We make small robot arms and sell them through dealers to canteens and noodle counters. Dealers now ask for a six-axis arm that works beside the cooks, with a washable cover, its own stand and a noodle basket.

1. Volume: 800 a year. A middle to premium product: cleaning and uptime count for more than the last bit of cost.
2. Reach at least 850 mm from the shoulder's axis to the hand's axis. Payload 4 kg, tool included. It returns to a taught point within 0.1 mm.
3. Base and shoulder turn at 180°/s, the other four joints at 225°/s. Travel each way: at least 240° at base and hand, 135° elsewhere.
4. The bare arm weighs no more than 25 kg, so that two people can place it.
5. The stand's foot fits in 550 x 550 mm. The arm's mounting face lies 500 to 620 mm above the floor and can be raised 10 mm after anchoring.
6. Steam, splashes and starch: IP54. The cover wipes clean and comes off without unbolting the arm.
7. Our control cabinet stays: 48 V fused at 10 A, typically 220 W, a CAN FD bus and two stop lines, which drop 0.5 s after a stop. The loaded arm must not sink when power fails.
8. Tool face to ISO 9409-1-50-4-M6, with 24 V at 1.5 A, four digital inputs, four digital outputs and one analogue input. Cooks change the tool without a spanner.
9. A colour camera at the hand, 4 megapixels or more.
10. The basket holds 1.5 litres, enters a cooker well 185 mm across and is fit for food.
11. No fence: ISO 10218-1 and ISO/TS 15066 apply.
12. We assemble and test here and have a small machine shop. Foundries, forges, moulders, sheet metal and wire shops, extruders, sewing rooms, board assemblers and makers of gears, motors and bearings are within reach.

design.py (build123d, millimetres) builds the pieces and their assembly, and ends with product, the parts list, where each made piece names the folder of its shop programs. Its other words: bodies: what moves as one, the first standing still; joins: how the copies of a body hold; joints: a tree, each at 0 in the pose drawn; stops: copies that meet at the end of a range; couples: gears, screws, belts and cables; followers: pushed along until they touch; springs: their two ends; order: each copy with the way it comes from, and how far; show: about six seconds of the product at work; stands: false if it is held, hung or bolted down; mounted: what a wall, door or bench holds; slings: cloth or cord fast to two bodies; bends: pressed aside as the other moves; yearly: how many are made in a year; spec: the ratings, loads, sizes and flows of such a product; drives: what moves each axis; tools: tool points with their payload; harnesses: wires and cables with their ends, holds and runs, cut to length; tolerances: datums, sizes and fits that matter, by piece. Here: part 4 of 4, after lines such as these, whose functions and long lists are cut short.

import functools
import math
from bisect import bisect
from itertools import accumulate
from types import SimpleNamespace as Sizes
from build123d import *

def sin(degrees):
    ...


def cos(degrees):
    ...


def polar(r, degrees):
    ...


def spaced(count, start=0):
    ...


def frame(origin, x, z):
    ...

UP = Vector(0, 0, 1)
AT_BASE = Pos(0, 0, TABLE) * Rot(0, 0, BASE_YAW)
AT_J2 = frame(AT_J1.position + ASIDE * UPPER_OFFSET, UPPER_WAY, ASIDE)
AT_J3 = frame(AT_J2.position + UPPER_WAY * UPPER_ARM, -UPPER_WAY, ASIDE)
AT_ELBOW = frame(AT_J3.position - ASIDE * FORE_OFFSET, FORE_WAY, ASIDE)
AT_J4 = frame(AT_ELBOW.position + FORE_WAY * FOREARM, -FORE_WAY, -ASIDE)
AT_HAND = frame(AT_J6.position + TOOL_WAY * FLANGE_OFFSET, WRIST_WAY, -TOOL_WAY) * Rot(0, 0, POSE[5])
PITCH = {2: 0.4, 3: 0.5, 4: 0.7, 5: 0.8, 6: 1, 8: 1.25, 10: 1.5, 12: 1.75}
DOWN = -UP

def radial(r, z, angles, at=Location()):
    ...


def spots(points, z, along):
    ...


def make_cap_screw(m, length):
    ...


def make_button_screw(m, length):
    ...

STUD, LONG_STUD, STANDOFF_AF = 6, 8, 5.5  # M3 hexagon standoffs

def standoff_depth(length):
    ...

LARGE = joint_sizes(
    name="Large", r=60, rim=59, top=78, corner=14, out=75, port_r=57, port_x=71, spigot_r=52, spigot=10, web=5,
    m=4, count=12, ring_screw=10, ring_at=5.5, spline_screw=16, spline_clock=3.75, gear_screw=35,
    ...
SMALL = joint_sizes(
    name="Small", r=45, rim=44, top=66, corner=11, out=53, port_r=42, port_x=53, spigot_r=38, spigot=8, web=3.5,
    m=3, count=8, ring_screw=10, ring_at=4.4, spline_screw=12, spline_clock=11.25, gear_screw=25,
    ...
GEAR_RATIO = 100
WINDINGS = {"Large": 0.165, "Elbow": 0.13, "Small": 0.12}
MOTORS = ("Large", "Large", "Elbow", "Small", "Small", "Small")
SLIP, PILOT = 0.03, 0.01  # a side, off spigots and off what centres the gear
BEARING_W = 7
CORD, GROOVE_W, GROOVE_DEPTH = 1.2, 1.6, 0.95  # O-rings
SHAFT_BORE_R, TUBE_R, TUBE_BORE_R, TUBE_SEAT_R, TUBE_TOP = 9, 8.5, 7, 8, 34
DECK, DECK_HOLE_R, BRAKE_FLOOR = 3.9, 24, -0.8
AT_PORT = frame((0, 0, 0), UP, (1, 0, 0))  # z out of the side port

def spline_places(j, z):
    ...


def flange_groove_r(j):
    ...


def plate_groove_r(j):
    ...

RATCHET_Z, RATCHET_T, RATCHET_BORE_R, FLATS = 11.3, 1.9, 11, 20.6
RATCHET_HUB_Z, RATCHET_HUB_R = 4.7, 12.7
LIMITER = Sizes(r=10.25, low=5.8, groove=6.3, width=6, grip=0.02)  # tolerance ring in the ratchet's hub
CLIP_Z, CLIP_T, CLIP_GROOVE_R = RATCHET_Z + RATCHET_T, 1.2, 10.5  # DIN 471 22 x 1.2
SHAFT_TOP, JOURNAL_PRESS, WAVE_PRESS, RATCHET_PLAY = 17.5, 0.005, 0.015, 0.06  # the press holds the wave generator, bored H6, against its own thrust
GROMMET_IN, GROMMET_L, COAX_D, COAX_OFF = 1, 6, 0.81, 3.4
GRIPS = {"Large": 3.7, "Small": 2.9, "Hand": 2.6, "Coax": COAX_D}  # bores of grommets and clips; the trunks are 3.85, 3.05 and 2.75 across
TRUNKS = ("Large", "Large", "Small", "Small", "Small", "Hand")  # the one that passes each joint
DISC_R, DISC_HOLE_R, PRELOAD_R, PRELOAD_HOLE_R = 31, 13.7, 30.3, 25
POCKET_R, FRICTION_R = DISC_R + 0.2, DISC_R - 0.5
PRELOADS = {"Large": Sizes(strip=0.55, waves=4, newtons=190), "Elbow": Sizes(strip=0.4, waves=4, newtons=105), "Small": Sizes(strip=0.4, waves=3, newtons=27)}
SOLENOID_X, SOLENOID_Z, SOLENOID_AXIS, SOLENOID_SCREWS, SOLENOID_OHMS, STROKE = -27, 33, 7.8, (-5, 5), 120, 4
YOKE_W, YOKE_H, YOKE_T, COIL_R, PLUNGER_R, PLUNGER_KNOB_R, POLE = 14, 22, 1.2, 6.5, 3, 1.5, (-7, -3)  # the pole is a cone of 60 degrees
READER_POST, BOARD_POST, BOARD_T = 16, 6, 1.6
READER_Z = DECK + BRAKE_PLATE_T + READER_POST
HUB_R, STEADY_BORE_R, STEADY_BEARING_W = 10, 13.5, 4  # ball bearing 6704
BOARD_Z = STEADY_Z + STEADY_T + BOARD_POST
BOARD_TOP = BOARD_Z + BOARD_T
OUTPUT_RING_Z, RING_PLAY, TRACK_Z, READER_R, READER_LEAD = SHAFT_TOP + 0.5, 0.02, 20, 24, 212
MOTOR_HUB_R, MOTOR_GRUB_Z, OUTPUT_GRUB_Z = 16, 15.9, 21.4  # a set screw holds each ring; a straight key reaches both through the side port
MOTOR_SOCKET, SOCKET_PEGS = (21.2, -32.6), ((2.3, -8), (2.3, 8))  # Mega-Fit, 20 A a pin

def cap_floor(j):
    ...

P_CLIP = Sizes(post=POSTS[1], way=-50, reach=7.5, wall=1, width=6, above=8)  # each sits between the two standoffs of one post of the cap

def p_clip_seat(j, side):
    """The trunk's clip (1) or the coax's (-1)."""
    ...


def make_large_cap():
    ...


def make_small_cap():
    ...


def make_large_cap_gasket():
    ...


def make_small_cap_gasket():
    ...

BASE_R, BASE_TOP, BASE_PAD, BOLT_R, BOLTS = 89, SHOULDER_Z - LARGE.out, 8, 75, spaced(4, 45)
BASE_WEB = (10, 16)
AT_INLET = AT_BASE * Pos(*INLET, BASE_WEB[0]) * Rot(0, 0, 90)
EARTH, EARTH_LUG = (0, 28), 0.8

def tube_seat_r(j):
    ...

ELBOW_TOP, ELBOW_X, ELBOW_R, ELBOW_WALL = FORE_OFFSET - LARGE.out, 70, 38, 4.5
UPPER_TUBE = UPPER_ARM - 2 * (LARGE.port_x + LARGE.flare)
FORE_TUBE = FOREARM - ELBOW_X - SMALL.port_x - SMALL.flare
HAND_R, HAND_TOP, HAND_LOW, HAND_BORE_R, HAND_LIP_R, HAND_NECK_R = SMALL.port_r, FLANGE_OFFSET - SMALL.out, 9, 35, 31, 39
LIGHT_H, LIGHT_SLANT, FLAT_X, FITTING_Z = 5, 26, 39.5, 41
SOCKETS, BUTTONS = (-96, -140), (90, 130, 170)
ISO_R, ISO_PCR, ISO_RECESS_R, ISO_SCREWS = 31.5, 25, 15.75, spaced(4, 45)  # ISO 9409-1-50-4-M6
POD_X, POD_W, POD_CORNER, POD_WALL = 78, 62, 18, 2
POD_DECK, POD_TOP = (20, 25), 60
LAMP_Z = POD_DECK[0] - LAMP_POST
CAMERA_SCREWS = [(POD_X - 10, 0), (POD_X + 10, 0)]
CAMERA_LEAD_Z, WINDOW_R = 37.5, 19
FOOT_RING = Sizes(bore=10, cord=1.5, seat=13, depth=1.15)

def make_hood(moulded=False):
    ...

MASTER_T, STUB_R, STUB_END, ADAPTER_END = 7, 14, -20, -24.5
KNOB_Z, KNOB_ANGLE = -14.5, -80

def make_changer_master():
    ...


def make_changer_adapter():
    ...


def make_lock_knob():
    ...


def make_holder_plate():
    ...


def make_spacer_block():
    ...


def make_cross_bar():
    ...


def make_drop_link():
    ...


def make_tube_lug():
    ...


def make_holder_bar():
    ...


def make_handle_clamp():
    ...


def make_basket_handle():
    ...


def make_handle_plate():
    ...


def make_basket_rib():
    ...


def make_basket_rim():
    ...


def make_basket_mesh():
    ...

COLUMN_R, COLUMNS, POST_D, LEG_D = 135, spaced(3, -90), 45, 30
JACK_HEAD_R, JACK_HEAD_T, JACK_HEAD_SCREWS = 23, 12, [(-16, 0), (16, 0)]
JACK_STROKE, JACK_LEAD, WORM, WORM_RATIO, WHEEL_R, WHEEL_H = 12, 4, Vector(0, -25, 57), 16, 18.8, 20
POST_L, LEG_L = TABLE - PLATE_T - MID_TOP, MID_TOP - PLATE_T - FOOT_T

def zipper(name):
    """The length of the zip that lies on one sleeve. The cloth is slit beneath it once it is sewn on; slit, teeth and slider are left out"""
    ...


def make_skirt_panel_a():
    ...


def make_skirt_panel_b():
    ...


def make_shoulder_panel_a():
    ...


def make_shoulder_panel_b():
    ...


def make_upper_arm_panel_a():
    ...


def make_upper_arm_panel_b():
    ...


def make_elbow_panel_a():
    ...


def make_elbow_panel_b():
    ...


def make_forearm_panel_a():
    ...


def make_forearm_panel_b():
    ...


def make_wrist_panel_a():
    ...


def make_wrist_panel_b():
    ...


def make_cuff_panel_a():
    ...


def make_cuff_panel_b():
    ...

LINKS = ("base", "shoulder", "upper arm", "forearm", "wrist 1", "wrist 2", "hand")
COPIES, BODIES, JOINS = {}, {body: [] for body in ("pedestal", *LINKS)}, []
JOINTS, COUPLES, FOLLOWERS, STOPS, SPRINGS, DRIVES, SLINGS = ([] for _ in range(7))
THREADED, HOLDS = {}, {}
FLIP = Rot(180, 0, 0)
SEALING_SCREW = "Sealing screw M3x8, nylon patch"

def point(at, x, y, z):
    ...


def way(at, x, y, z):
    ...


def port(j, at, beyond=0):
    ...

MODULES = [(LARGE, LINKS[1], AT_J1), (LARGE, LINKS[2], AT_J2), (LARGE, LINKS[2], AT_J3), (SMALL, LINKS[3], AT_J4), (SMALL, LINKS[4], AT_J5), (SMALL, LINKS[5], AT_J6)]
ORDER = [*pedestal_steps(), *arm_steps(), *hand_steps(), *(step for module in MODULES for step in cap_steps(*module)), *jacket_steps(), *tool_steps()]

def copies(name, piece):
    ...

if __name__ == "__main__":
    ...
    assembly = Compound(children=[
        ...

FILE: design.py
        *copies("Hood", make_hood()),  # Hood
        *copies("Large cap", make_large_cap()),  # Large cap
        *copies("Large cap gasket", make_large_cap_gasket()),  # Large cap gasket
        *copies("Small cap", make_small_cap()),  # Small cap
        *copies("Small cap gasket", make_small_cap_gasket()),  # Small cap gasket
        *copies("Skirt panel a", make_skirt_panel_a()),  # Skirt panel a
        *copies("Skirt panel b", make_skirt_panel_b()),  # Skirt panel b
        *copies("Skirt zip", zipper("Skirt")),  # Skirt zip
        *copies("Shoulder panel a", make_shoulder_panel_a()),  # Shoulder panel a
        *copies("Shoulder panel b", make_shoulder_panel_b()),  # Shoulder panel b
        *copies("Shoulder zip", zipper("Shoulder")),  # Shoulder zip
        *copies("Upper arm panel a", make_upper_arm_panel_a()),  # Upper arm panel a
        *copies("Upper arm panel b", make_upper_arm_panel_b()),  # Upper arm panel b
        *copies("Upper arm zip", zipper("Upper arm")),  # Upper arm zip
        *copies("Elbow panel a", make_elbow_panel_a()),  # Elbow panel a
        *copies("Elbow panel b", make_elbow_panel_b()),  # Elbow panel b
        *copies("Elbow zip", zipper("Elbow")),  # Elbow zip
        *copies("Forearm panel a", make_forearm_panel_a()),  # Forearm panel a
        *copies("Forearm panel b", make_forearm_panel_b()),  # Forearm panel b
        *copies("Forearm zip", zipper("Forearm")),  # Forearm zip
        *copies("Wrist panel a", make_wrist_panel_a()),  # Wrist panel a
        *copies("Wrist panel b", make_wrist_panel_b()),  # Wrist panel b
        *copies("Wrist zip", zipper("Wrist")),  # Wrist zip
        *copies("Cuff panel a", make_cuff_panel_a()),  # Cuff panel a
        *copies("Cuff panel b", make_cuff_panel_b()),  # Cuff panel b
        *copies("Cuff zip", zipper("Cuff")),  # Cuff zip
        *copies("Changer master", make_changer_master()),  # Changer master
        *copies("Holder bar", make_holder_bar()),  # Holder bar
        *copies("Basket rim", make_basket_rim()),  # Basket rim
        *copies("Button screw M6x10, stainless, thread lock", make_button_screw(6, 10)),  # Button screw M6x10, stainless, thread lock
        *copies("Changer adapter", make_changer_adapter()),  # Changer adapter
        *copies("Holder plate", make_holder_plate()),  # Holder plate
        *copies("Cap screw M5x16, stainless, thread lock", make_cap_screw(5, 16)),  # Cap screw M5x16, stainless, thread lock
        *copies("Spacer block", make_spacer_block()),  # Spacer block
        *copies("Cross bar", make_cross_bar()),  # Cross bar
        *copies("Cap screw M4x30, stainless, thread lock", make_cap_screw(4, 30)),  # Cap screw M4x30, stainless, thread lock
        *copies("Drop link", make_drop_link()),  # Drop link
        *copies("Cap screw M4x35, stainless, thread lock", make_cap_screw(4, 35)),  # Cap screw M4x35, stainless, thread lock
        *copies("Tube lug", make_tube_lug()),  # Tube lug
        *copies("Cap screw M4x10, stainless, thread lock", make_cap_screw(4, 10)),  # Cap screw M4x10, stainless, thread lock
        *copies("Button screw M4x12, stainless, thread lock", make_button_screw(4, 12)),  # Button screw M4x12, stainless, thread lock
        *copies("Basket mesh", make_basket_mesh()),  # Basket mesh
        *copies("Basket rib", make_basket_rib()),  # Basket rib
        *copies("Basket handle", make_basket_handle()),  # Basket handle
        *copies("Handle plate", make_handle_plate()),  # Handle plate
        *copies("Handle clamp", make_handle_clamp()),  # Handle clamp
        *copies("Cap screw M3x12, stainless, thread lock", make_cap_screw(3, 12)),  # Cap screw M3x12, stainless, thread lock
        *copies("Button screw M4x6, stainless, thread lock", make_button_screw(4, 6)),  # Button screw M4x6, stainless, thread lock
        *copies("Lock knob", make_lock_knob()),  # Lock knob
    ])


# ---------------------------------------------------------------- pieces
def made(material, finish, *names):
    return {name: {"folder": name.lower().replace(" ", "_"), "material": material, "finish": finish} for name in names}


def bought(what, material, finish, grams, **more):
    return {"bought": what, "material": material, "finish": finish, "grams": grams, **more}


def threads(m, length, places, male=False, pitch=None):
    return [{"male": male, "d": m, "pitch": pitch or PITCH[m], "from": list(at), "to": list(at + along * length)} for at, along in places]


def motor_pieces(name, j, grams):
    motor = f"frameless servo motor {2 * j.stator_r} x {j.stack_h}, 48 V, {WINDINGS[name] * j.amps:.3g} N m at {j.amps} A"
    parts = (("stator", "electrical steel M270-35A", "#4a4d52 paint"), ("windings", "copper", "copper"), ("rotor", "steel C45", "nickel"))
    return {f"{name} {part}": bought(motor, material, finish, mass) for (part, material, finish), mass in zip(parts, grams)}


def standoff_piece(name):
    length, stud = int(name.split(",")[0].removeprefix("Standoff M3x")), LONG_STUD if "long stud" in name else STUD
    material, finish, grams = ("free-cutting steel 11SMnPb30", "zinc steel", 0.2) if length == READER_POST else ("aluminium 6061-T6", "aluminium", 0.07)
    return bought(f"hexagon standoff M3x{length} male-female, stud {stud}", material, finish, round(grams * length, 1),
                  threads=threads(3, stud, centred(0, DOWN), male=True) + threads(3, standoff_depth(length), centred(length, DOWN)))


def module_pieces(j, series, gear_grams, bearing):
    gear = f"strain wave reducer with crossed roller bearing, {series} hat type, size {j.gear}, ratio {GEAR_RATIO}, input bore H6"
    ball = f"ball bearing {bearing}-2RS, {2 * j.journal_r:g} x {2 * j.bearing_r:g} x {BEARING_W}"
    pieces = {part: bought(gear, "alloy steel 42CrMo4", "steel", grams) for part, grams in zip(("flexspline", "circular spline", "wave generator", "outer race", "inner race"), gear_grams)}
    pieces["circular spline"]["threads"] = threads(j.m, j.spline_h, spline_places(j, j.spline))
    pieces |= {
        "shaft snap ring": bought(f"external snap ring SW {2 * j.journal_r:g}", "spring steel", "blackened steel", round(0.05 * j.journal_r * j.snap_w * j.snap_t, 1), flexible=True),
        "bore snap ring": bought(f"internal snap ring SB {2 * j.bearing_r:g}", "spring steel", "blackened steel", 3, flexible=True),
        "bearing inner ring": bought(ball, "bearing steel 100Cr6", "steel", 9),
        "bearing outer ring": bought(ball, "bearing steel 100Cr6", "steel", 15),
        "wave washer": bought(f"wave spring washer for a {2 * j.bearing_r:g} mm bearing", "spring steel", "blackened steel", 1, flexible=True),
        "shaft seal": bought(f"rotary shaft seal {2 * j.journal_r:g} x {2 * j.journal_r + 10:g} x 4 NBR", "rubber NBR", "black rubber", 3),
        "plate O-ring": {"bought": f"ORING {2 * plate_groove_r(j) - CORD:g}x{CORD}"},
        "flange O-ring": {"bought": f"ORING {2 * flange_groove_r(j) - CORD:g}x{CORD}"}}
    return {f"{j.name} {part}": entry for part, entry in pieces.items()}


def both(*names):
    return [f"{j.name} {name}" for name in names for j in (LARGE, SMALL)]


def centred(z, along):
    return spots([(0, 0)], z, along)


STANDARDS = {"Cap screw": "ISO4762", "Button screw": "ISO7380", "Sunk screw": "ISO10642", "Set screw": "ISO4026", "Stud": "ROD", "Dowel": "ISO2338"}
STAINLESS = {"material": "stainless steel 304", "finish": "stainless steel"}
SOLENOID = f"open-frame push solenoid 48 V, {SOLENOID_OHMS} ohm, coned pole, captive plunger, 4 mm stroke, 2.5 N at full stroke and 70 C, 4 N at 1 W holding"  # it takes 19 W for the 0.1 s in which it pulls in
JACK = f"self-locking worm gearbox and lead screw jack 5 kN with head plate, stops set to {JACK_STROKE} mm"
PIECES = {
    **made("aluminium A356", "#8d8e88 paint", "Base"),
    **made("aluminium A356", "#c9cbcb paint", *both("housing"), "Elbow"),
    **made("aluminium 6061-T6", "aluminium", *both("output flange", "bearing plate", "central tube", "flare"), "Upper arm tube", "Forearm tube", "End module", "Tool flange", "Camera bracket",
           "Changer adapter", "Holder plate", "Spacer block", "Holder bar", "Tube steady", "Handle clamp", "Post collar", "Leg collar", "Rail"),
    **made("aluminium 6061-T6", "#8e1c24 paint", "Changer master"),
    **made("aluminium 6061-T6", "#86877f paint", "Top plate", "Middle plate"),
    **made("mild steel S235", "#86877f paint", "Foot plate"),
    **made("stainless steel 304", "stainless steel", "Post", "Leg", "Cross bar", "Drop link", "Tube lug", "Basket rim", "Basket rib", "Basket handle", "Handle plate", "Brake fork", "Fork pivot"),
    **made("alloy steel 42CrMo4", "steel", *both("motor shaft"), "Guide pin", "Catch pin"),
    **made("steel C45", "blackened steel", "Ratchet"),
    **made("wear steel 450 HB", "blackened steel", "Brake disc", "Sliding plate"),
    **made("aluminium 6063-T6", "aluminium", "Heat bridge"),
    **made("structural steel S355", "zinc steel", "Preload plate"),
    **made("phenolic laminate", "#6b4a2b plastic", "Friction ring"),
    **made("spring steel", "steel", "Brake spring"),
    **made("acrylic", "#dfe8f0 plastic", "Light ring"),
    **made("ABS", "#3c3f42 plastic", *both("cap"), "Camera cup", "Camera dome"),
    **made("rubber NBR", "black rubber", *both("gap ring")),
    **made("foam", "black rubber", *both("cap gasket"), "Pod gasket", "Neck gasket"),  # closed-cell EPDM
    **made("silicone", "#cbcbb9 plastic", "Hood"),
    **made("FR4", "green", *both("drive board"), "Tool board"),
    **made("fabric", "#f7f3f3 fabric", *(name for name in COPIES if " panel " in name)),
    **{name: {"bought": "open-end coil zip No. 5, one length of 2.2 m from hem to cuff", "material": "fabric", "finish": "#d4d4d6 fabric"} for name in COPIES if name.endswith(" zip")},
    **{name: {"bought": standard + name.removeprefix(kind).split(",")[0], **(STAINLESS if "stainless" in name else {})}
       for kind, standard in STANDARDS.items() for name in COPIES if name.startswith(kind + " ")},
    SEALING_SCREW: bought("button head sealing screw M3x8 with nylon patch", "stainless steel 304", "stainless steel", 0.6, threads=threads(3, 8, centred(0, DOWN), male=True)),
    **{name: standoff_piece(name) for name in COPIES if name.startswith("Standoff")},
    **module_pieces(LARGE, "high-torque", (113, 213, 130, 480, 375), 6806),
    **module_pieces(SMALL, "standard", (48, 77, 28, 216, 136), 6805),
    **motor_pieces("Large", LARGE, (215, 80, 155)),
    **motor_pieces("Elbow", LARGE, (215, 80, 155)),
    **motor_pieces("Small", SMALL, (85, 25, 50)),
    **{f"Steady bearing {ring} ring": bought("ball bearing 6704-ZZ, 20 x 27 x 4", "bearing steel 100Cr6", "steel", grams) for ring, grams in (("inner", 2.2), ("outer", 3.6))},
    **{name + " preload washer": bought(f"wave spring washer 51 x 61 x {w.strip}, {w.waves} waves, {w.newtons} N as fitted", "spring steel", "blackened steel", round(7 * w.strip, 1), flexible=True)
       for name, w in PRELOADS.items()},
    "Brake shim": bought("shim ring DIN 988 50 x 62, chosen from 0.1 to 0.5", "steel DC01", "steel", 2.5),
    "Tolerance ring": bought("tolerance ring for a 22 mm bore, 6 wide, slipping at 5 to 9 N m", "stainless spring steel 301", "stainless steel", 0.8, flexible=True),
    "Thermal pad": bought("insulating thermal pad 16 x 17 x 1.5, 3 W/mK, self-adhesive", "silicone", "#7f9cc4 plastic", 1.2),
    "Washer M10": bought("plain washer ISO 7092 10.5 x 18 x 1.6", "stainless steel 304", "stainless steel", 2.1),
    "Bracket O-ring": {"bought": f"ORING {FOOT_RING.bore}x{FOOT_RING.cord}"},
    "Vent membrane": bought("vent membrane on a self-adhesive polyester carrier, 5 mm, IP67", "PET", "white plastic", 0.01),
    "Circlip": bought("external circlip DIN 471 22 x 1.2", "spring steel", "blackened steel", 1.6, flexible=True),
    "Solenoid frame": bought(SOLENOID, "mild steel S235", "zinc steel", 22, threads=threads(2, YOKE_T, [(Vector(-SOLENOID_AXIS, 0, z), Vector(1, 0, 0)) for z in SOLENOID_SCREWS])),
    "Solenoid plunger": bought(SOLENOID, "mild steel S235", "nickel", 4),
    "Motor encoder ring": bought("magnetic encoder ring 40 mm on its hub, 17 bit", "aluminium 6061-T6", "#2e2a28 plastic", 9,
                                 threads=threads(2, MOTOR_HUB_R - RATCHET_BORE_R, radial(MOTOR_HUB_R, MOTOR_GRUB_Z, [0]))),
    "Output encoder ring": bought("magnetic encoder ring 29 mm on its hub, 19 bit", "aluminium 6061-T6", "#2e2a28 plastic", 4,
                                  threads=threads(2, HUB_R - TUBE_SEAT_R, radial(HUB_R, OUTPUT_GRUB_Z, [0]))),
    "Encoder reader": bought("dual absolute encoder readhead module with stored turn count, SPI, 3.3 V", "FR4", "#1c5a34 plastic", 5),
    **{name + " grommet": bought(f"split cable grommet for a 14 mm bore, holes {GRIPS[name]} and 0.8", "rubber NBR", "black rubber", 1) for name in TRUNKS},
    **{name + " P-clip": bought(f"nylon P-clip that closes to {GRIPS[name]} mm, M3", "PA6", "white plastic", 0.3, flexible=True) for name in TRUNKS},
    "Coax P-clip": bought("nylon P-clip with a silicone liner for 0.8 mm coax, M3", "PA6", "white plastic", 0.2, flexible=True),
    "Tube bush": bought("split nylon snap bushing for a 14 mm hole", "PA6", "black plastic", 0.3, flexible=True),
    "Wire bush": bought("cable grommet for a 9 mm hole", "rubber NBR", "black rubber", 0.3),
    "Inlet socket": bought("M17 hybrid panel socket, 8 contacts, earth and coax, 63 V 14 A, M16x1.5", "brass C360", "nickel", 28, threads=threads(16, 7, centred(0, UP), True, 1.5)),
    "Tool socket": bought("M8 panel socket, 8 contacts, 30 V 1.5 A", "brass C360", "#1d1d1d plastic", 4, threads=threads(8, 9, centred(0, DOWN), True, 0.5)),
    "Button": bought("sealed push button 8 mm, 24 V 0.1 A", "stainless steel 304", "stainless steel", 3, threads=threads(8, 9, centred(0, DOWN), True, 0.5)),
    "Button nut": bought("panel nut M8x0.5", "brass C360", "nickel", 0.6, threads=threads(8, 2, centred(0, UP), pitch=0.5)),
    "Camera": bought("colour camera 5 megapixel with autofocus lens and serial link over coax, 29 mm cube, 24 V 3 W", "aluminium 6061-T6", "black paint", 85,
                     threads=threads(3, 6.5, spots([(x - POD_X, y) for x, y in CAMERA_SCREWS], 0, DOWN))),
    "Ring light": bought("LED ring light module 24 V 2 W", "FR4", "white plastic", 7),
    "Light pipe": bought("clear acrylic light pipe 3 x 8", "acrylic", "clear", 0.07),
    "Camera window": bought("glass window 44 x 2", "glass", "clear", 7.6),
    "Lock knob": bought("fluted thumb screw M5x25 with nylon patch", "PA6", "black plastic", 6, threads=threads(5, 25, centred(0, DOWN), male=True)),
    "Basket mesh": bought("woven wire mesh cup 154 x 120", "stainless steel 304", "stainless steel", 65),
    "Jack case": bought(JACK, "cast iron", "#77787a paint", 1660),
    "Jack wheel": bought(JACK, "phosphor bronze", "brass", 140),
    "Jack worm": bought(JACK, "steel C45", "blackened steel", 120),
    "Jack spindle": bought(JACK, "steel C45", "zinc steel", 380, threads=threads(6, JACK_HEAD_T, spots(JACK_HEAD_SCREWS, POST_L, DOWN)))}

# ---------------------------------------------------------------- wiring
# 48 V, 4.6 A as a rule and 10 A at most, comes from the control box through the inlet socket and chains from drive board to drive board.
#   The box fuses this rail at 10 A and takes what the motors give back; J3's board fuses the thinner wires beyond it at 5 A. An earth wire bonds the base.
# The box's stop circuit has two channels, TORQUE and BRAKES, each on a line of its own, fused at 1 A. On every drive board each works one of two switches in series
#   in the gate drivers' supply, and the brake coil has current only while that supply is up: either channel alone stops the bridge and closes the brake.
#   At a stop the drives have 0.5 s to halt the arm, then BRAKES drops and after it TORQUE, whatever the controllers do. Each board reads the voltage behind
#   both switches back and reports it; if one stays up, or the box's test pulses find a line shorted, the box opens the rail's contactor and refuses to start.
# Each drive board makes 12 V (0.1 A, gate drivers) and 3.3 V (0.1 A, controller and encoder reader), and serves its joint:
#   motor from the bridge at J3 (10 A large, 3.5 A small; up to twice that while it speeds up), both encoders at J5,
#   brake solenoid from the fused switch at J4 (0.4 A to pull in, one joint after the other, and 0.09 A to hold).
# The tool board makes 24 V (fused: 2 A for the digital socket, which gives 1.5 A without end; 0.5 A each for the analog socket and the camera pod) and 3.3 V, and reads the four buttons.
# Each joint is built with its own finished trunk and coax, whose plugs pass the central tube, and is plugged into its neighbour when the two are joined.
# Above the central tube it is coiled round the trunk, so that the joint's turn opens and closes the coil and twists the coax by less than 850 degrees a metre.
COAX_LOOPS = ((630, 13), (270, 10), (0, 0), (270, 13), (270, 18), (630, 13))  # angle, radius; J3's shorter travel needs none
TRUNK_NETS, ENCODER_NETS = "+48V +48V CANH CANL BRAKES TORQUE GND GND", "+3V3 GND SCK MISO CS_MOTOR CS_OUT"
WRIST_NETS, HAND_NETS = TRUNK_NETS.replace("+48V", "WRIST_48V"), TRUNK_NETS.replace("BRAKES TORQUE", "- -")
ARM_NETS = "+48V GND BRAKES CANL +48V GND TORQUE CANH"  # the large plugs count along their rows; on no plug does a stop line lie beside the rail
LEADS = {"Large": Sizes(port=125, bore=187, clip=39, coax_port=92, coax=190, coax_clip=62, motor=132, gauge=16),
         "Small": Sizes(port=95, bore=147, clip=33, coax_port=80, coax=152, coax_clip=55, motor=100, gauge=22)}
TOOL_PLUGS = {
    "trunk": ((12, -13), 0, HAND_NETS),
    "digital": ((-2, -17), 0, "TOOL_24V DI0_IN DI1_IN DI2_IN DO0 DO1 DO2 GND"),
    "analog": ((-14, -11), 90, "SENSOR_24V DI3_IN DO3 AI_IN GND"),
    "buttons": ((-9, 12), 0, "KEY2 GND KEY1 GND KEY0 GND"),
    "pod": ((17, 0), 90, "POD_24V GND POD_24V LIGHT KEY3 GND")}


def drive_plugs(j):
    return {"bore": (9, 23), "port": (21, 9), "motor": MOTOR_SOCKET if j is LARGE else (17.5, -23.4), "brake": (-23, 18), "encoder": (-15, 0),
            "bore coax": (13.5, -0.5), "port coax": (19.5, -0.5), **({"wrist": (35, 3)} if j is LARGE else {})}


def module_copy(n, piece):
    return f"{MODULES[n - 1][0].name} {piece}-{(n - 1) % 3 + 1}"


def drive_plug(n, name):
    return {"board": module_copy(n, "drive board"), "ref": f"J{list(drive_plugs(LARGE)).index(name) + 1}", "keyed": "by the length of its lead"}


def tool_plug(name):
    return {"board": "Tool board-1", "ref": f"J{list(TOOL_PLUGS).index(name) + 1}", "keyed": "by the length of its lead"}


def own_leads(copy, at, count, r):
    """The wires that a unit comes with: they leave along z of at, on a circle."""
    return {"on": copy, "by": "lead", "at": point(at, 0, 0, 0), "out": way(at, 0, 0, 1), "pins": {str(k): point(at, *polar(r, a), 0) for k, a in enumerate(spaced(count), 1)}}


def led_along(at, *points):
    return [point(at, *p) for p in points]


def arch(start, end, top):
    """Over from one upright stretch to another."""
    return [(*(a + (b - a) * (1 - cos(angle)) / 2 for a, b in zip(start, end)), top - math.dist(start, end) / 2 * (1 - sin(angle))) for angle in (30, 90, 150)]


def bore_way(n, plug="bore"):
    """From the grommet up the central tube and over to the clip, then on to the drive board."""
    j, _, at = MODULES[n - 1]
    (x, y), lead = drive_plugs(j)[plug], LEADS[j.name]
    rise = led_along(at, (0, 0, 0), (0, 0, j.top - 20), (-4, 3, j.top - 13), (-12, 11, j.top - 9), (-16, 20, j.top - 12))
    return ["grommet", lead.bore, *rise, "clip", lead.clip if plug == "bore" else 80, *led_along(at, (x - 5, y + 4, j.top - 12))]


def port_way(n):
    """From the drive board down the housing's window and out of the side port."""
    j, _, at = MODULES[n - 1]
    x = j.window_x + 7
    return led_along(at, *arch(drive_plugs(j)["port"], (x, 6), j.top - 9), (x, 6, BOARD_Z), (x, 5, 12), (x + 4, 2, 3))


def wires(nets, start, end, sizes, amps, first=1):
    return [[net, f"{start}.{k + 1}", f"{end}.{k + first}", size, load] for k, (net, size, load) in enumerate(zip(nets, sizes, amps)) if net != "-"]


def fine_wires(nets, start, end, amps, first=1, gauge=30):
    return wires(nets, start, end, [f"AWG{gauge} PTFE {colour}" for colour in ("red", "black", "white", "yellow", "green", "blue", "grey", "brown")], [amps] * len(nets), first)


def harness(name, after, start, end, holds, runs, **strands):
    return {"name": name, "after": after, "ends": {"in": start, "out": end}, "holds": holds, "runs": list(runs), **strands}


def trunk(name, after, gauge, amps, start, end, holds, *runs, nets=TRUNK_NETS):
    """Doubled supply wires, the bus pair and the stop circuit's two lines, loose and slippery so that they twist freely; the pair is listed as two wires"""
    heavy, fine = (f"AWG{size} PTFE flex" for size in (gauge, 26 if gauge == 20 else 28))
    kinds = {"GND": (f"{heavy} black", amps / 2), "CANH": (f"{fine} twisted pair yellow", 0.05), "CANL": (f"{fine} twisted pair green", 0.05),
             "BRAKES": (f"{fine} white", 0.6), "TORQUE": (f"{fine} blue", 0.01)}
    nets = (ARM_NETS if gauge == 20 else nets).split()
    return harness(name, after, start, end, holds, runs, wires=wires(nets, "in", "out", *zip(*(kinds.get(net, (f"{heavy} red", amps / 2)) for net in nets))))


def bore_holds(n, coax=False):
    """Grommet and clip take the joint's twist between them, so that none of it reaches a crimp or a plug. They are closed at the middle of the joint's travel.
    The trunk lies 136 and 100 mm along the axis: 270 degrees is 1990 a metre at J1 and 2700 at J6, where its wires bear 2550 and 3440."""
    (j, _, at), holds = MODULES[n - 1], HOLDS[n]
    clip, seat, bore, off = (holds.coax, at * p_clip_seat(j, -1), COAX_D, COAX_OFF) if coax else (holds.trunk, at * p_clip_seat(j, 1), GRIPS[TRUNKS[n - 1]], 0)
    return {"grommet": {"by": holds.grommet[0], "at": point(holds.grommet_at, 0, -off, GROMMET_L / 2), "along": way(holds.grommet_at, 0, 0, 1)},
            "clip": {"by": clip[0], "at": point(seat, P_CLIP.reach, 0, P_CLIP.wall + bore / 2), "along": way(seat, 0, 1, 0)}}


def tapes(j, aside=0):
    """In the bores of the spigots at both ends of a link tube."""
    ends = [("Large flare-1", port(j, AT_J2, j.flare)), ("Large flare-2", port(j, AT_J3, j.flare))] if j is LARGE else [
        ("Elbow-1", AT_ELBOW * AT_PORT * Pos(0, 0, ELBOW_X)), ("Small flare-1", port(j, AT_J4, j.flare) * Rot(0, 0, 180))]
    r = j.tube_r - j.tube_screw - (COAX_D if aside else GRIPS[j.name]) / 2 - 0.3
    return {name: {"by": "tape", "on": copy, "after": f"@{copy} with dowels", "at": point(at, *polar(r, side * aside), 2), "along": way(at, 0, 0, 1)}
            for name, side, (copy, at) in zip(("low", "high"), (1, -1), ends)}


def base_plug(kind, y, side, mates):
    """Half of a plug pair that lies in the base, where J1 parts from it."""
    return {"on": "Base-1", "by": kind, "at": point(AT_BASE, 0, y, 23), "out": way(AT_BASE, side, 0, 0), "row": way(AT_BASE, 0, 1, 0), "mates": mates, "after": "@J1"}


def trunks():
    def late(n, step):
        return drive_plug(n, "port") | {"after": step}

    slack = led_along(AT_BASE, (32, -16, 26), (30, 12, 30), (10, 16, 36), (1, 4, 46))
    return [
        trunk("Inlet", "@base", 20, 10, own_leads("Inlet socket-1", AT_INLET * Pos(0, 0, 7), 8, 3), base_plug("Nano-Fit 2x4", -26, -1, "Base.in"), {}, ["in", 75, *led_along(AT_BASE, (-37, -3, 34), (-34, -16, 38), (-26, -25, 27)), "out"]),
        trunk("Base", THREADED[1], 20, 10, base_plug("Nano-Fit 2x4", -26, 1, "Inlet.out"), drive_plug(1, "bore"), bore_holds(1), ["in", 140, *slack, *bore_way(1), "out"]),
        trunk("Shoulder", THREADED[2], 20, 9, late(1, "@J2"), drive_plug(2, "bore"), bore_holds(2), ["in", LEADS["Large"].port, *port_way(1), *bore_way(2), "out"]),
        trunk("Upper arm", "@Large flare-1 with dowels", 20, 7, drive_plug(2, "port"), late(3, "@J3"), tapes(LARGE),
              ["in", 170, *port_way(2), "low"], {"via": ["low", 230, "high"], "cover": "braid"}, ["high", 170, *port_way(3)[::-1], "out"]),
        trunk("Forearm", THREADED[3], 24, 4, late(4, "@J4"), drive_plug(3, "wrist"), bore_holds(3) | tapes(SMALL),
              ["in", 124, *port_way(4), "high"], {"via": ["high", 275, "low"], "cover": "braid"}, ["low", 90, *bore_way(3, "wrist"), "out"], nets=TRUNK_NETS.replace("+48V", "+48V>WRIST_48V")),
        trunk("Wrist 1", THREADED[4], 24, 3, late(5, "@J5"), drive_plug(4, "bore"), bore_holds(4), ["in", LEADS["Small"].port, *port_way(5), *bore_way(4), "out"]),
        trunk("Wrist 2", THREADED[5], 24, 2, late(6, "@J6"), drive_plug(5, "bore"), bore_holds(5), ["in", LEADS["Small"].port, *port_way(6), *bore_way(5), "out"]),
        trunk("Hand", THREADED[6], 24, 1, tool_plug("trunk"), drive_plug(6, "bore"), bore_holds(6),
              ["in", 80, *led_along(AT_HAND, (17, -9, 42), (20, 5, 42), (9, 12, 41), (1, 4, 44)), *bore_way(6), "out"], nets=HAND_NETS),
        harness("Earth", earth_screw := "Button screw M4x6, stainless, thread lock-1", own_leads("Inlet socket-1", AT_INLET * Pos(4.1, 4.1, 7), 1, 0),
                {"on": earth_screw, "by": "ring M4", "at": point(AT_BASE, *EARTH, BASE_WEB[1]), "out": way(AT_BASE, -1, 0, 0), "row": [0, 0, 1]},
                {}, [["in", 70, *led_along(AT_BASE, (-40, 7, 34), (-35, 19, 36), (-25, 27, 22)), "out"]], wires=[["PE", "in.1", "out.1", "1.5 mm2 green-yellow"]])]


def camera_link():
    def coax(name, after, start, end, holds, *run):
        return harness(name + " coax", after, start, end, holds, [["in", *run, "out"]], cables=[{"kind": "spiral-screened torsion micro coax, 50 ohm", "d": COAX_D, "from": "in", "to": "out"}])

    def socket(n, name, **more):
        return drive_plug(n, name + " coax") | {"exit": way(MODULES[n - 1][2], 0, -1, 0), **more}

    def through(n):
        j, _, at = MODULES[n - 1]
        (sweep, r), low, high = COAX_LOOPS[n - 1], TUBE_TOP + 8, j.top - 19
        loop = [(*polar(r, 180 - sweep + a), low + (high - low) * a / sweep) for a in range(45, sweep + 1, 45)]
        over = [(0, -COAX_OFF, TUBE_TOP - 4), *loop, (-13, -12, j.top - 15), (-16, -20, j.top - 15)] if loop else [
            (0, -COAX_OFF, j.top - 20), (-4, -6, j.top - 13), (-12, -12, j.top - 10), (-16, -20, j.top - 14)]
        rise, gain = led_along(at, (0, -COAX_OFF, 0), *over), round(math.radians(sweep - 90) * r)
        return ["grommet", LEADS[j.name].coax + gain, *rise, "clip", LEADS[j.name].coax_clip, *led_along(at, (0, -29, j.top - 21), (8, -24, 43), (13, -14, BOARD_TOP + 4))]

    def window(n):
        j, _, at = MODULES[n - 1]
        x = j.window_x + 7
        return led_along(at, (22, -11, BOARD_TOP + 4), (31, -9, BOARD_TOP + 5), (x - 2, 0, BOARD_TOP), (x, 0, 22), (x + 1, 0, 10))

    def pair(side, mates):
        return base_plug("SMA", 8, side, mates)

    x = POD_X - 22
    camera = {"on": "Camera-1", "by": "U.FL", "at": point(AT_HAND, POD_X - 14.5, -6, 0), "out": way(AT_HAND, -1, 0, 0), "exit": way(AT_HAND, 0, 0, 1),
              "row": way(AT_HAND, 0, 1, 0), "after": "Camera-1"}
    return [
        coax("Inlet", "@base", own_leads("Inlet socket-1", AT_INLET * Pos(4.1, -4.1, 7), 1, 0), pair(-1, "Base coax.in"), {}, 35),
        coax("Base", THREADED[1], pair(1, "Inlet coax.out"), socket(1, "bore"), bore_holds(1, coax=True), 130, *led_along(AT_BASE, (38, 0, 36), (24, -18, 42), (6, -12, 46)), *through(1)),
        coax("Shoulder", THREADED[2], socket(1, "port", after="@J2"), socket(2, "bore"), bore_holds(2, coax=True), LEADS["Large"].coax_port, *window(1), *through(2)),
        coax("Upper arm", "@Large flare-1 with dowels", socket(2, "port"), socket(3, "port", after="@J3"), tapes(LARGE, 35), 130, *window(2), "low", 230, "high", 130, *window(3)[::-1]),
        coax("Forearm", THREADED[3], socket(4, "port", after="@J4"), socket(3, "bore"), bore_holds(3, coax=True) | tapes(SMALL, 45), 115, *window(4), "high", 275, "low", 95, *through(3)),
        coax("Wrist 1", THREADED[4], socket(5, "port", after="@J5"), socket(4, "bore"), bore_holds(4, coax=True), LEADS["Small"].coax_port, *window(5), *through(4)),
        coax("Wrist 2", THREADED[5], socket(6, "port", after="@J6"), socket(5, "bore"), bore_holds(5, coax=True), LEADS["Small"].coax_port, *window(6), *through(5)),
        coax("Hand", THREADED[6], camera, socket(6, "bore"), bore_holds(6, coax=True), 110,
             *led_along(AT_HAND, (x, -2, POD_DECK[1]), (x - 4, -2, CAMERA_LEAD_Z - 1), (FLAT_X, -2, CAMERA_LEAD_Z), (12, -3, CAMERA_LEAD_Z - 1)), *through(6))]


def module_leads(n):
    j, _, at = MODULES[n - 1]
    plugs, x, notch = drive_plugs(j), j.window_x + 7, polar(35, READER_LEAD)

    def lead(name, unit, length, points, strands):
        plug = drive_plug(n, name) | ({"fitted_in_place": True} if name == "motor" else {})  # the motor's three leads pass a hole in the housing first
        return {"name": f"J{n} {name}", "after": f"@J{n}", "ends": {"unit": unit, "board": plug}, "runs": [["unit", length, *led_along(at, *points), "board"]], "wires": strands}

    windings = f"{MOTORS[n - 1]} windings-{MOTORS[:n].count(MOTORS[n - 1])}"
    phases = [f"AWG{LEADS[j.name].gauge} silicone {colour}" for colour in ("red", "white", "black")]
    return [
        lead("motor", own_leads(windings, at * Pos(j.stator_r - 2, 0, j.lead_z) * AT_PORT, 3, 1.7 if j is LARGE else 1.15), LEADS[j.name].motor,
             [(x - 3, -2, j.lead_z + 1), (x, -6, 8), (x, -6, BOARD_Z), *arch((x, -6), plugs["motor"], cap_floor(j) - 4 * (j is LARGE))], wires("UVW", "unit", "board", phases, [j.amps] * 3)),
        lead("brake", own_leads(f"Solenoid frame-{n}", at * frame((SOLENOID_X, COIL_R, SOLENOID_Z + 7), UP, (0, 1, 0)), 2, 0.5), 35,
             [(SOLENOID_X, 11, 44), (-24, 15, 48)], fine_wires(("COIL", "BRAKE"), "unit", "board", 0.4)),
        lead("encoder", own_leads(f"Encoder reader-{n}", at * Rot(0, 0, READER_LEAD) * Pos(READER_R, 0, READER_Z + 0.5) * AT_PORT, 6, 0.7), 75,
             [(*notch, BOARD_Z + 2), *arch(notch, plugs["encoder"], 55)], fine_wires(ENCODER_NETS.split(), "unit", "board", 0.05))]

def hand_leads():
    at, nets = AT_HAND, {name: plug[2].split() for name, plug in TOOL_PLUGS.items()}
    back = lambda piece, k, count: own_leads(f"{piece}-{k}", COPIES[piece][k - 1] * Pos(0, 0, -9) * FLIP, count, 1.2)
    lugs = lambda k: back("Button", k, 2) | {"by": "solder"}
    harnesses = [
        {"name": f"{name.capitalize()} socket", "after": "@end module", "ends": {"unit": back("Tool socket", k, len(nets[name])), "board": tool_plug(name)},
         "runs": [["unit", length, *led_along(at, *points), "board"]], "wires": fine_wires(nets[name], "unit", "board", amps, gauge=gauge)}
        for k, (name, amps, gauge, length, points) in enumerate((("digital", 1.5, 26, 65, [(-3, -18, 45), (-3, -6, 40), (-2, -12, 34)]), ("analog", 0.5, 28, 65, [(-19, -8, 45), (-19, 2, 39), (-15, -6, 34)])), 1)]
    keys = [f"key{k}" for k in range(len(BUTTONS))]
    harnesses.append({
        "name": "Buttons", "after": "@end module", "ends": {"board": tool_plug("buttons"), **{key: lugs(k) for k, key in enumerate(keys, 1)}},
        "holds": {"fork": {"at": point(at, -9, 11, 36), "along": way(at, 0, 0, 1)}},
        "runs": [["board", 35, "fork"], *(["fork", 30, key] for key in keys)],
        "wires": [wire for k, key in enumerate(keys) for wire in fine_wires(nets["buttons"][2 * k : 2 * k + 2], key, "board", 0.01, 2 * k + 1)]})
    x = POD_X - 22
    harnesses.append({
        "name": "Camera pod", "after": "Ring light-1",
        "ends": {"board": tool_plug("pod") | {"fitted_in_place": True}, "camera": own_leads("Camera-1", at * frame((POD_X - 14.5, 0, -4), UP, (-1, 0, 0)), 2, 0.5),
                 "lamp": own_leads("Ring light-1", at * Pos(x + 2, 7, LAMP_Z), 2, 0.5), "key": lugs(4)},
        "holds": {"dome": {"at": point(at, x - 4, 0, CAMERA_LEAD_Z - 1), "along": way(at, 1, 0, -0.5)}, "cup": {"at": point(at, x, 0, 12), "along": way(at, 0, 0, -1)}},
        "runs": [["board", 80, *led_along(at, (24, 0, CAMERA_LEAD_Z), (FLAT_X, 0, CAMERA_LEAD_Z)), "dome", 30, *led_along(at, (x, 0, POD_DECK[1])), "cup", 25, "camera"], ["cup", 45, "lamp"],
                 ["dome", 70, *led_along(at, (POD_X - 13, -6, 35)), "key"]],
        "wires": [*fine_wires(nets["pod"][:2], "camera", "board", 0.13), *fine_wires(nets["pod"][2:4], "lamp", "board", 0.08, 3), *fine_wires(nets["pod"][4:], "key", "board", 0.01, 5)]})
    return harnesses


def drawing(face, *seats, position=0.05, levels=(), more=()):
    """Tolerances of a round piece. face: radius and height of its datum; seats: radius, height and class, on the size as drawn; levels: radius, height and band of a face."""
    at = lambda r, z: [-r, 0, z]
    features = [{"at": at(r, z), "size": size, **({"position": position} if k else {})} for k, (r, z, size) in enumerate(seats)]
    return {"general": "ISO 2768-mK", "datums": [at(*face), features[0]["at"]], "features": [*features, *({"at": at(r, z), "place": band} for r, z, band in levels), *more]}


def module_tolerances(j, tube, length):
    """The seats that centre motor, gear and links, and the lengths that set the output encoder's gaps of 0.5 and 0.6: with the gear's own 0.1 they sum to 0.3 and 0.4."""
    spigot, journal, wave = j.spigot_r - SLIP, j.journal_r + JOURNAL_PRESS, j.journal_r + 1 + WAVE_PRESS
    return {
        j.name + " housing": drawing((j.gear_pcr, j.seat), (j.gear_r, j.brim, "H7"), (j.stator_r, j.stack + 5, "H7"), position=0.02, levels=[(POCKET_R + 2, DECK, 0.05), (DISC_R - 3, BRAKE_FLOOR, 0.05)],
                                     more=[{"at": [j.port_x - 3, 0, j.spigot_r], "size": "H8"}]),
        j.name + " bearing plate": drawing((j.race_r, j.seat), (j.gear_r - PILOT, j.plate + 1.5, "js6"), (j.bearing_r, j.rear_bearing + 3, "H6"), (j.journal_r + 5, j.seat - 2, "H8"), position=0.02,
                                           levels=[(j.bearing_r - 1, j.rear_bearing + BEARING_W, 0.05)]),
        j.name + " output flange": drawing((j.spline_r - 0.5, j.spline), (j.spline_r, j.spline + 0.7, "H7"), (j.bearing_r + PILOT, j.front_bearing + 3, "JS6"), position=0.02,
                                           levels=[(TUBE_R + 2, j.face + j.web, 0.05)], more=[{"at": [-spigot, 0, -j.out - 2], "size": "h7"}, {"at": [-TUBE_SEAT_R, 0, j.face + 2], "size": "H8"}]),
        j.name + " motor shaft": drawing((journal + 1, j.rear_bearing), (journal, j.rear_bearing + 3, "js5"), (journal, j.front_bearing + 3, "js5"), (wave, j.race - 3, "js5"), position=0.02,
                                         levels=[(SHAFT_BORE_R + 1, SHAFT_TOP, 0.05), (RATCHET_BORE_R + 0.5, RATCHET_HUB_Z, 0.05)],
                                         more=[{"at": [0.52 - j.journal_r, 0, j.stack + 5], "size": "h7", "position": 0.06}, {"at": [-LIMITER.r, 0, LIMITER.low + 2], "size": "h8"}]),
        j.name + " central tube": drawing((TUBE_R - 0.2, j.face + j.web), (TUBE_SEAT_R - SLIP, j.face + 2, "h8"), (TUBE_SEAT_R - RING_PLAY, TRACK_Z, "h7"), levels=[(TUBE_R - 0.2, OUTPUT_RING_Z, 0.05)]),
        j.name + " flare": drawing((j.port_r - 2, 0), (spigot, -2, "h7"), (tube_seat_r(j) - SLIP, j.flare + 3, "h7")),
        tube: drawing((j.tube_r - 1, 0), (tube_seat_r(j), 3, "H8"), (tube_seat_r(j), length - 3, "H8"), position=0.1)}


product = {
    "name": "Six-axis collaborative arm in a hygienic jacket, with pedestal and noodle basket",
    "yearly": 800,
    "pieces": PIECES,
    "bodies": BODIES,
    "joins": JOINS,
    "joints": JOINTS,
    "stops": STOPS,
    "couples": COUPLES,
    "followers": FOLLOWERS,
    "springs": SPRINGS,
    "slings": SLINGS,
    "bends": [[hem, bolt] for hem in BODIES[LINKS[1]] if hem.startswith("Skirt") for bolt in BODIES[LINKS[0]] if bolt.startswith("Cap screw M10")],  # the loose hem brushes over their heads
    "drives": DRIVES,
    "tools": [{"on": "Tool flange-1", "at": point(AT_HAND, 0, 0, 0), "payload_kg": 4}],
    "harnesses": [*trunks(), *camera_link(), *(lead for n in range(1, 7) for lead in module_leads(n)), *hand_leads()],
    "order": ORDER,
    "show": [
        {"move": {"J2": 12, "J3": -6, "J4": -6}, "seconds": 0.8},
        {"move": {"J2": 6, "J3": -30, "J4": 24}, "seconds": 0.9},
        {"move": {"J3": -24, "J4": 18}, "seconds": 0.25},
        {"move": {"J3": -30, "J4": 24}, "seconds": 0.25},
        {"move": {"J1": 45, "J2": 24, "J3": -42, "J4": -12, "J5": 20}, "seconds": 1.2},
        {"move": {"J6": -272}, "seconds": 1.6},
        {"move": {f"J{n}": 0 for n in range(1, 7)}, "seconds": 1.8}],
    "tolerances": {
        "Tool flange": {"general": "ISO 2768-mK", "datums": [[0, ISO_R - 3, 0], [ISO_RECESS_R, 0, 3]],
                        "features": [{"at": [ISO_RECESS_R, 0, 3], "size": "H7"}, {"at": [ISO_PCR, 0, 4], "size": "H7", "position": 0.02},
                                     {"at": [HAND_LIP_R - SLIP, 0, HAND_LOW + 1], "size": "h7"}]},
        "Changer master": {"general": "ISO 2768-mK", "datums": [[0, ISO_R - 3, 0], [ISO_RECESS_R - SLIP, 0, 2.5]],
                           "features": [{"at": [ISO_PCR, 0, -MASTER_T / 2], "position": 0.02}, {"at": [ISO_RECESS_R - SLIP, 0, 2.5], "size": "h7"}, {"at": [STUB_R - SLIP, 0, KNOB_Z], "size": "h7"}]},
        "Base": drawing((BASE_R - 5, 0), (LARGE.spigot_r, BASE_TOP - 3, "H8")),
        "Elbow": drawing((LARGE.port_r - 2, ELBOW_TOP), (LARGE.spigot_r, ELBOW_TOP - 3, "H8"), more=[{"at": [ELBOW_X + 3, 0, tube_seat_r(SMALL) - SLIP], "size": "h8"}]),
        "End module": drawing((HAND_R - 2, HAND_TOP), (SMALL.spigot_r, HAND_TOP - 3, "H8"), (HAND_LIP_R, HAND_LOW + 2, "H8")),
        "Changer adapter": drawing((ISO_R - 2, -MASTER_T), (STUB_R, KNOB_Z, "H8")),
        "Post": drawing((POST_D / 3, 0), (POST_D / 2 - SLIP, POST_L - 10, "h8"), levels=[(POST_D / 3, POST_L, 0.05)]),
        "Ratchet": drawing((RATCHET_HUB_R - 0.7, RATCHET_HUB_Z), (RATCHET_BORE_R, RATCHET_Z, "H7"), levels=[(RATCHET_HUB_R, CLIP_Z, 0.05)]),
        **module_tolerances(LARGE, "Upper arm tube", UPPER_TUBE), **module_tolerances(SMALL, "Forearm tube", FORE_TUBE),
        "together": [["Holder bar", "Tube lug"]]},
    "stands": False,
    "mounted": ["Foot plate-1"],  # on three M12 floor anchors
    "spec": {"grams": 22600 + 600 + 1200 + 40000,  # the arm; then jacket, tool and pedestal, which are estimates
             "volts": 48, "watts": 220, "ip": 54, "mates": [["Tool flange-1", "PCD 50"]]},
}
